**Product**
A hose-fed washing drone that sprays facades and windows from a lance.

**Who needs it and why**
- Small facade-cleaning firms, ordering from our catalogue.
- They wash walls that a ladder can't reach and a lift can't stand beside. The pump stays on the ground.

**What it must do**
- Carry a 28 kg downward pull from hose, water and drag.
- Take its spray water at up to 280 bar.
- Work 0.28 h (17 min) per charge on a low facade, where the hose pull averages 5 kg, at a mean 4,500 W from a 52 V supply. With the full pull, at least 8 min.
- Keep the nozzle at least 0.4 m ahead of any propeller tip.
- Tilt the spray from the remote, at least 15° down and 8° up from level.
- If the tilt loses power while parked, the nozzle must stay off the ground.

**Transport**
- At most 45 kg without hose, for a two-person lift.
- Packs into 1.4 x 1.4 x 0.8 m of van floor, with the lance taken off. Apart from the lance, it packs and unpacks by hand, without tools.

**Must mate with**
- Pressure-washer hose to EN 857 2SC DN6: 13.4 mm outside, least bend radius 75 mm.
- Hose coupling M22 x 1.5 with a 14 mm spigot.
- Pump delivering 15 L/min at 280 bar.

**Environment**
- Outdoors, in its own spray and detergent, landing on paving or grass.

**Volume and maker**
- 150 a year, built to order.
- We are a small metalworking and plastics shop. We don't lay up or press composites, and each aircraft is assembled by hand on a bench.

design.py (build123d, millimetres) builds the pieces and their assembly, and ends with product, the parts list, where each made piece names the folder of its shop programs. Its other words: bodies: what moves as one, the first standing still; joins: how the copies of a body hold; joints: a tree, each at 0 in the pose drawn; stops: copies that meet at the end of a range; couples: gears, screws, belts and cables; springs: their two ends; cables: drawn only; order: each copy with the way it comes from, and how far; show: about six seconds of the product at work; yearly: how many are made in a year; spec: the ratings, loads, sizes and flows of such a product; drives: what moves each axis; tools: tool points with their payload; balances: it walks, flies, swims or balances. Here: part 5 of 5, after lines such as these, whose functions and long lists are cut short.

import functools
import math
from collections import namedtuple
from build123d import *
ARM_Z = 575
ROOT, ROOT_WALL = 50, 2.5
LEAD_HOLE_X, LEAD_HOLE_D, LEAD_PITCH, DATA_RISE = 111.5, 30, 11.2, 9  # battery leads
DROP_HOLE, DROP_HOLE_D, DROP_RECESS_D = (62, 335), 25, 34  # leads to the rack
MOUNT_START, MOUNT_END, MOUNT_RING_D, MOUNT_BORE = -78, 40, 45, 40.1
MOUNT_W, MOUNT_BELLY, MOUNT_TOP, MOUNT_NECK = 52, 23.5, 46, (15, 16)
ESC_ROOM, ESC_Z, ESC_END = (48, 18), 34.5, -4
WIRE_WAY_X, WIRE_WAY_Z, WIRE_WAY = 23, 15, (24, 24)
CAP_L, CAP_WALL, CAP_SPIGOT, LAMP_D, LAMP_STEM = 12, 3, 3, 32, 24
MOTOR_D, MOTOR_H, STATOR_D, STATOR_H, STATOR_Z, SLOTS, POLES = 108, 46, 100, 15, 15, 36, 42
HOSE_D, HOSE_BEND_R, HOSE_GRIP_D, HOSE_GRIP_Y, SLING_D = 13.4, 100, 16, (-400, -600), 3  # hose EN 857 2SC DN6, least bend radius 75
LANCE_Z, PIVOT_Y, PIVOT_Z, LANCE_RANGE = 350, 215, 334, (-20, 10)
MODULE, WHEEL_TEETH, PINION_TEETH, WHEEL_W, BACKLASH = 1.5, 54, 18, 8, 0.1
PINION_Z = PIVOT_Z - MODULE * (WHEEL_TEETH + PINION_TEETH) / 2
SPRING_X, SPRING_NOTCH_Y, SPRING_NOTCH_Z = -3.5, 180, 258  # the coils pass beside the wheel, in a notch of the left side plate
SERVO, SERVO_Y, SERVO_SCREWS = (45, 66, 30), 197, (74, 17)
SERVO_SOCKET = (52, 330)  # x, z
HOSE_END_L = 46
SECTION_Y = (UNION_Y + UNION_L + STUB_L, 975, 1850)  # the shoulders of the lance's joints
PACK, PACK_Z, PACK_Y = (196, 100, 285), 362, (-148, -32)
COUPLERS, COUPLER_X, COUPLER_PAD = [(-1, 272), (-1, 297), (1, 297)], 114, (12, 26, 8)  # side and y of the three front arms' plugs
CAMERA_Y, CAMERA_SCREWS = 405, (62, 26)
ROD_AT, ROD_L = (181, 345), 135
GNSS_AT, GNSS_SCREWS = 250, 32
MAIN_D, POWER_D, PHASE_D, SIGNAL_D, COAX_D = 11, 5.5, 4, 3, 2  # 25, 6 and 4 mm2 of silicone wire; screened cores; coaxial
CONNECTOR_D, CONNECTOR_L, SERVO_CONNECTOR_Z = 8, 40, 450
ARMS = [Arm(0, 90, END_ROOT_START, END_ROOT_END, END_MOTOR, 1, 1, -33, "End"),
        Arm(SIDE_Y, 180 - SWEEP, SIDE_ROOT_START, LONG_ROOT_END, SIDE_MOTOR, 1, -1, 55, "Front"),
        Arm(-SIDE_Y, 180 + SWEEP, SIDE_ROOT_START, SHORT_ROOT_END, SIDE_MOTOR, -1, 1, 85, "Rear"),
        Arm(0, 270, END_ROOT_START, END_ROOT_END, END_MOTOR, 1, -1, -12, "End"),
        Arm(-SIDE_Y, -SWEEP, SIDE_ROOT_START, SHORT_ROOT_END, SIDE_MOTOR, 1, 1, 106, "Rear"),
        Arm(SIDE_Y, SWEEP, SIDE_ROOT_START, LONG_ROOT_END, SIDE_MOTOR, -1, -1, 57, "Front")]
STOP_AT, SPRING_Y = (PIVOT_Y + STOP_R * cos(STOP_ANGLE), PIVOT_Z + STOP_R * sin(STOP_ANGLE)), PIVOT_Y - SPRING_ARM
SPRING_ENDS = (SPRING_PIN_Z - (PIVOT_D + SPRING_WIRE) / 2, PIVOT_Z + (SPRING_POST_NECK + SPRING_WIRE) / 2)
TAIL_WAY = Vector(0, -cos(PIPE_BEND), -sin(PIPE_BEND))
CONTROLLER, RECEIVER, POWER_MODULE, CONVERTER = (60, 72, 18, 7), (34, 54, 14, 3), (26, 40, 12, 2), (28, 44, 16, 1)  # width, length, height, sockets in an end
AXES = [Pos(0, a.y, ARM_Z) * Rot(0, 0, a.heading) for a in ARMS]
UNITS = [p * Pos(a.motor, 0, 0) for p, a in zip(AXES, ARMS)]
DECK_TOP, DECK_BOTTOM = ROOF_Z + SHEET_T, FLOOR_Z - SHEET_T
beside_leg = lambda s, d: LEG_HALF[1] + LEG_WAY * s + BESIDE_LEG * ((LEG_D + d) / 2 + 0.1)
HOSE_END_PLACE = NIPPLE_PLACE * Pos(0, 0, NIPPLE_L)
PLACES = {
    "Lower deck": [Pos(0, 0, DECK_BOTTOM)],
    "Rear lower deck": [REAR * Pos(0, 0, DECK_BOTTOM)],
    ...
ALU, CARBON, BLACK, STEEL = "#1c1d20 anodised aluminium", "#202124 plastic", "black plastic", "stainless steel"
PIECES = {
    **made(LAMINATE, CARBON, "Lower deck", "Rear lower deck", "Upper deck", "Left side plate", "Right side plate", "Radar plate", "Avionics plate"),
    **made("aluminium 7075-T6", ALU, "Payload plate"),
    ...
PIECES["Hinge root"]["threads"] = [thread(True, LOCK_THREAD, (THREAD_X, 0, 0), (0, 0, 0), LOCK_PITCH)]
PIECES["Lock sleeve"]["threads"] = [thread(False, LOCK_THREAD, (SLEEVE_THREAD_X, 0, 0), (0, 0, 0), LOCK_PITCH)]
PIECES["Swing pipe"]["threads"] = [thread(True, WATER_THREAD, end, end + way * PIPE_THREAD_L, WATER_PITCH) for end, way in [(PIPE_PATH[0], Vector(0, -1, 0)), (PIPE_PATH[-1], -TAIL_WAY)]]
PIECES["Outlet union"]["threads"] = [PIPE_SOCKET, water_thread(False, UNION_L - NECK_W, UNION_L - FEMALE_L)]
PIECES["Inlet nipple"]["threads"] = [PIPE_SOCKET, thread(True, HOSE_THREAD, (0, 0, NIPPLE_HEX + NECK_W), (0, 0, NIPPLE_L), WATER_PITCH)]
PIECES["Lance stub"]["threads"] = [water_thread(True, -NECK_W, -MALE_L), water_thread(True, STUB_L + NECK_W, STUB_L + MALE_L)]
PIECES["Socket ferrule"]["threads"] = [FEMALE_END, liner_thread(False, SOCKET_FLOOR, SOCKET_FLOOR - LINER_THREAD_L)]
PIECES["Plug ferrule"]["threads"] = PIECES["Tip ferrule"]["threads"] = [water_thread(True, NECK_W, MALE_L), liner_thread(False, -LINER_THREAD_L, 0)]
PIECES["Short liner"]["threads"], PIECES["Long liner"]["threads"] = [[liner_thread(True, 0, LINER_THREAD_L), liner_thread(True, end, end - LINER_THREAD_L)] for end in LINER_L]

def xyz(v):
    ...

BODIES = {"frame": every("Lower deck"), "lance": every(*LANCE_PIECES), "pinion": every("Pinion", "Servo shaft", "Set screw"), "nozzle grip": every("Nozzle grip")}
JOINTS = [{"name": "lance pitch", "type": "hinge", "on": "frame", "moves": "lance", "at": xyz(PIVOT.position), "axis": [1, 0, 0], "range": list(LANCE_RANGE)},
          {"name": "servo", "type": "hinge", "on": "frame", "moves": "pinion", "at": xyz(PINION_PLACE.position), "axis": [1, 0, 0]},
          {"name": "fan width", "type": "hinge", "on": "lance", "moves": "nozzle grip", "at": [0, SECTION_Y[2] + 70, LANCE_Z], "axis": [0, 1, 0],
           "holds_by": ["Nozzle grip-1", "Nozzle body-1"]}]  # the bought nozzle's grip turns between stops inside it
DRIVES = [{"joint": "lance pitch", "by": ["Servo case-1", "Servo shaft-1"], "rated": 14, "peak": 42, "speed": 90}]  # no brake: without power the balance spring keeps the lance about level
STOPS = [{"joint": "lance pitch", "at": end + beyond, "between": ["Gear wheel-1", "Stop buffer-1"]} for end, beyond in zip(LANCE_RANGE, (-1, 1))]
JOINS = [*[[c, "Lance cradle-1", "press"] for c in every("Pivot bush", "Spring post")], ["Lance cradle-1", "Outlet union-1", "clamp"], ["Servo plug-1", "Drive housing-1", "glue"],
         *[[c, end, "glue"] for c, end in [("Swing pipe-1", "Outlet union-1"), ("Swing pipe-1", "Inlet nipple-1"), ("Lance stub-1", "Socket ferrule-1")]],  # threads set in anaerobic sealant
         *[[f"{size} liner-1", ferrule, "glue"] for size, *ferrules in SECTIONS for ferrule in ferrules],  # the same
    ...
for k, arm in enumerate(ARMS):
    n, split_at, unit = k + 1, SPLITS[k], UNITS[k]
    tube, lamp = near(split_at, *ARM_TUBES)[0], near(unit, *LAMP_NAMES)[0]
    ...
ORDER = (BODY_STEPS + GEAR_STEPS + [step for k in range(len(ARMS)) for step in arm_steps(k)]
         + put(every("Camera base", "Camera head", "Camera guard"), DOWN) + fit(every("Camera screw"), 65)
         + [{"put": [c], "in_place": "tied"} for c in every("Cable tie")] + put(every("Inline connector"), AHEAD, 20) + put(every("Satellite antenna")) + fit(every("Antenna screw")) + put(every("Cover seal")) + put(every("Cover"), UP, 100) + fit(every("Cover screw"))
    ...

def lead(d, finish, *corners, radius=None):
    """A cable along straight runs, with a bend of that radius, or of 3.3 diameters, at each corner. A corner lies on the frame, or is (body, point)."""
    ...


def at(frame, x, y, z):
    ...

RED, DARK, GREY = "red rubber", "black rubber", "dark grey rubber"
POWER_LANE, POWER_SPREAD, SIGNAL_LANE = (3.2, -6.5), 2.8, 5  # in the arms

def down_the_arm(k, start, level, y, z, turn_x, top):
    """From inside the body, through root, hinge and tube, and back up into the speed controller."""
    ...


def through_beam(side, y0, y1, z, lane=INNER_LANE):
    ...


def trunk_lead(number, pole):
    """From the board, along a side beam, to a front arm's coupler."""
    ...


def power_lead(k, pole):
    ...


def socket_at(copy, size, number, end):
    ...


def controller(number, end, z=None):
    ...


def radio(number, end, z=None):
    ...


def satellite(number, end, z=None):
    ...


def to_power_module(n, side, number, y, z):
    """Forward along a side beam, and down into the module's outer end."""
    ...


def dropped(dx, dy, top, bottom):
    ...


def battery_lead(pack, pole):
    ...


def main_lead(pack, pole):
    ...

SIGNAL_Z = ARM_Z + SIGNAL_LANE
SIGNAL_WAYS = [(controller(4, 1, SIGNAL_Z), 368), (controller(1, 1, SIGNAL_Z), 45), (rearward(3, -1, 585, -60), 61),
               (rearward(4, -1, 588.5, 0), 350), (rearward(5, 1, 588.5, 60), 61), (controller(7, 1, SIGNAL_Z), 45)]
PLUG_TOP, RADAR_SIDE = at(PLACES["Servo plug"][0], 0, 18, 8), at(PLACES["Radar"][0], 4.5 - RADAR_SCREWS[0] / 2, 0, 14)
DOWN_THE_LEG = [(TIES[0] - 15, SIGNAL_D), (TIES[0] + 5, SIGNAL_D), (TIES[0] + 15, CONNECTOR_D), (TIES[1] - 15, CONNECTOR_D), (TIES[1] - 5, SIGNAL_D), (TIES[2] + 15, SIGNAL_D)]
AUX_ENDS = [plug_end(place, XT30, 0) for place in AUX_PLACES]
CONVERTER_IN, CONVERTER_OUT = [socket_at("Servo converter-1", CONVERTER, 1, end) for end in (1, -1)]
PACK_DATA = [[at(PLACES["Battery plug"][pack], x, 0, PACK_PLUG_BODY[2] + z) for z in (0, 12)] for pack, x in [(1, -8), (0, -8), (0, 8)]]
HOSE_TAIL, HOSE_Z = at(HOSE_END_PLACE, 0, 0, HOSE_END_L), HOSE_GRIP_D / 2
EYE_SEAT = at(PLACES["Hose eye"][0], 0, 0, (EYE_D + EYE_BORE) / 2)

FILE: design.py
# 52 V rail: two 7S packs in series, by 25 mm2 leads to 500 A terminals on the potted distribution board: 70 A in hover without the hose, 165 A with its full weight, 480 A for seconds.
#   Each pack's protection board cuts a short circuit; the flight rail has no fuse. There is no stop button on an aircraft: the remote disarms the speed
#   controllers, and either battery plug breaks the circuit. All plugs are packed with contact grease.
#   Each pack reports its cells' voltages, current, temperature and charge: signal pins of its plug > CAN lead > right power module > flight controller.
#   Each motor: XT90 outlet (90 A peak) > for a front arm, a 6 mm2 pair to its XT90 coupler > the 80 A speed controller's own 6 mm2 pair > three 4 mm2 phase leads.
#   No brake or encoder: the phases give the angle. Each lamp: 12 V, 0.1 A from its speed controller. Each speed controller: a signal lead plugged into the flight controller.
# 5 V rail, 3 A, and 12 V, 1 A, twice over: XT30 outlet with a 2 A fuse > its own side beam > power module > its own input of the flight controller; either carries the load alone.
#   Flight controller > radar (CAN), satellite receiver with two antennas, radio receiver with two antennas and the camera.
# 12 V servo rail, 10 A, which feeds nothing else: XT30 outlet with a 5 A fuse > servo converter > the lance's servo (8 A stalled; its signal comes from the flight controller).
# The leads of lamps, servo, sensors and modules have two or more cores in one sheath, the return among them, and each is drawn as one cable
# The three leads of each arm cross the hinge in one stiff braided sleeve, which guards them and slides back into the root tube with their 50 mm of slack; they are drawn bare and straight
CABLES = [
    main_lead(0, 1), main_lead(1, -1),
    lead(MAIN_D, RED, battery_lead(0, -1)[0], *[(LEAD_HOLE_X - 3, *battery_lead(*end)[1][1:]) for end in [(0, -1), (1, 1)]], battery_lead(1, 1)[0]),
    lead(SIGNAL_D, GREY, *PACK_DATA[0], *PACK_DATA[1][::-1]),
    lead(SIGNAL_D, GREY, *PACK_DATA[2], (LEAD_HOLE_X + 8, PACK_Y[0] + 42, PACK_DATA[2][1].Z), (LEAD_HOLE_X + 8, PACK_Y[0] + 42, ARM_Z + DATA_RISE),
         *[(LEAD_HOLE_X, y, ARM_Z + DATA_RISE) for y in (-190, -258)], *to_power_module(1, 1, 1, -258, ARM_Z + DATA_RISE)),
    *[trunk_lead(number, pole) for number in range(len(COUPLERS)) for pole in (1, -1)],
    *[power_lead(k, pole) for k in range(len(ARMS)) for pole in (1, -1)],
    *[lead(SIGNAL_D, GREY, *way, *down_the_arm(k, entry, SIGNAL_Z, 0, SIGNAL_LANE, 22, ESC_Z - 4)) for k, (way, entry) in enumerate(SIGNAL_WAYS)],
    *[lead(PHASE_D, DARK, *[(f"arm {n}", at(unit, x, y, z)) for x, z in [(ESC_END, ESC_Z + 4), (WIRE_WAY_X + 3, ESC_Z + 4), (WIRE_WAY_X + 3, MOUNT_TOP + STATOR_Z)]])
      for n, unit in enumerate(UNITS, 1) for y in (-4.1, 0, 4.1)],
    *[lead(COAX_D, GREY, *[(f"arm {n}", at(unit, x, 4, z)) for x, z in [(ESC_END, ESC_Z - 4), (20, ESC_Z - 4), (30, 6), (MOUNT_END + CAP_L - 9, 6)]]) for n, unit in enumerate(UNITS, 1)],
    *[lead(SIGNAL_D, RED, start, *to_power_module(n, side, 2, start.Y, z)) for start, n, side, z in zip(AUX_ENDS, (1, 2), (1, -1), (567, 568.4))],
    *[lead(SIGNAL_D, GREY, *controller(number, -1, (end := socket_at(f"Power module-{n}", POWER_MODULE, 2, -side)).Z), end) for n, side, number in [(1, 1, 6), (2, -1, 2)]],
    lead(PHASE_D, RED, AUX_ENDS[2], *through_beam(1, AUX_ENDS[2].Y, CONVERTER_IN.Y, 563), CONVERTER_IN),
    lead(SIGNAL_D, GREY, *controller(1, -1), *radio(2, -1)[::-1]),
    lead(SIGNAL_D, GREY, *controller(7, -1), *satellite(2, -1)[::-1]),
    lead(PHASE_D, DARK, CONVERTER_OUT, (DROP_HOLE[0] - 3, CONVERTER_OUT.Y, CONVERTER_OUT.Z), *dropped(-3, -3, CONVERTER_OUT.Z, 470), PLUG_TOP + Vector(-4, 0, 55), PLUG_TOP + Vector(-4, 0, 0)),
    lead(SIGNAL_D, DARK, *controller(6, 1, 582), (28, 330, 582), *dropped(-3, 3, 582, SERVO_CONNECTOR_Z - CONNECTOR_L), PLUG_TOP + Vector(4, 0, 25), PLUG_TOP + Vector(4, 0, 0)),
    lead(PHASE_D, DARK, at(PLACES["Servo plug"][0], 0, 0, -8), (SERVO_SOCKET[0], PIVOT_Y, SERVO_SOCKET[1]), (SERVO_SOCKET[0], PIVOT_Y, PINION_Z + SERVO[2] / 2)),
    lead(SIGNAL_D, DARK, *controller(5, 1, 587), (22, 328, 587), *dropped(3, 3, 587, 500), *[beside_leg(*point) for point in DOWN_THE_LEG], RADAR_SIDE + Vector(70, 0, 0), RADAR_SIDE),
    lead(SIGNAL_D, DARK, *radio(2, 1, 592), (-20, 325, 592), *dropped(3, -3, 592, 495), (15, CAMERA_Y - 50, 520), (15, CAMERA_Y - 27, 520)),
    *[lead(COAX_D, DARK, (s * ROD_AT[0], ROD_AT[1], DECK_BOTTOM + 10), (s * ROD_AT[0], ROD_AT[1], 590), (s * 165, 351, 590), (s * 125, 350, 590), (s * 85, 328, 595), *radio(2 + s, 1, 595)[::-1]) for s in (1, -1)],
    *[lead(COAX_D, DARK, at(AXES[k], GNSS_AT, 0, ROOT / 2), at(AXES[k], GNSS_AT, 0, 13), at(AXES[k], 70, 0, 13), *[(0, 358, 592)] * (k == 1), *satellite(number, 1, 588)[::-1]) for k, number in [(1, 1), (5, 3)]],
    lead(HOSE_D, DARK, ("lance", HOSE_TAIL), HOSE_TAIL + TAIL_WAY * ((HOSE_Z - HOSE_TAIL.Z) / TAIL_WAY.Z), (0, HOSE_GRIP_Y[1] - 60, HOSE_Z), radius=HOSE_BEND_R),
    lead(HOSE_GRIP_D, STEEL, *[(0, y, HOSE_Z) for y in HOSE_GRIP_Y]),
    lead(SLING_D, STEEL, EYE_SEAT, (0, HOSE_GRIP_Y[0] + 140, HOSE_GRIP_D + 0.5), (0, HOSE_GRIP_Y[0], HOSE_GRIP_D + 0.5), radius=HOSE_BEND_R),
]

product = {
    "name": "Six-rotor facade washing drone",
    "yearly": 150,
    "pieces": PIECES,
    "bodies": BODIES,
    "joins": JOINS,
    "joints": JOINTS,
    "stops": STOPS,
    "couples": [{"follows": "servo", "drive": "lance pitch", "ratio": -WHEEL_TEETH / PINION_TEETH, "between": ["Pinion-1", "Gear wheel-1"]}],
    "drives": DRIVES,
    "springs": [{"copy": "Balance spring-1", "from": ["frame", [SPRING_X, SPRING_Y, SPRING_ENDS[0]]], "to": ["lance", [SPRING_X, SPRING_Y, SPRING_ENDS[1]]]}],
    "tools": [{"on": "Hose eye-1", "at": xyz(EYE_SEAT), "payload_kg": 28}],
    "balances": True,
    "cables": CABLES,
    "order": ORDER,
    "show": [{"move": {**{f"rotor {k + 1}": a.spin * turns * 360 for k, a in enumerate(ARMS)}, "lance pitch": pitch}, "seconds": 1.5, "steady": True}
             for turns, pitch in [(2, LANCE_RANGE[1]), (5, LANCE_RANGE[0]), (8, LANCE_RANGE[1]), (11, 0)]],
    "spec": {"grams": 32000,
             "volts": 52, "watts": 4500, "run_hours": 0.28,  # the mean of a flight up a low facade; with the hose's full weight, 8,600 W and 9 minutes
             "flows": [{"of": "water", "bar": 280, "in": xyz(at(HOSE_END_PLACE, 0, 0, HOSE_END_L - 2)), "out": [0, SECTION_Y[2] + 100, LANCE_Z], "bore": 5}]},
}
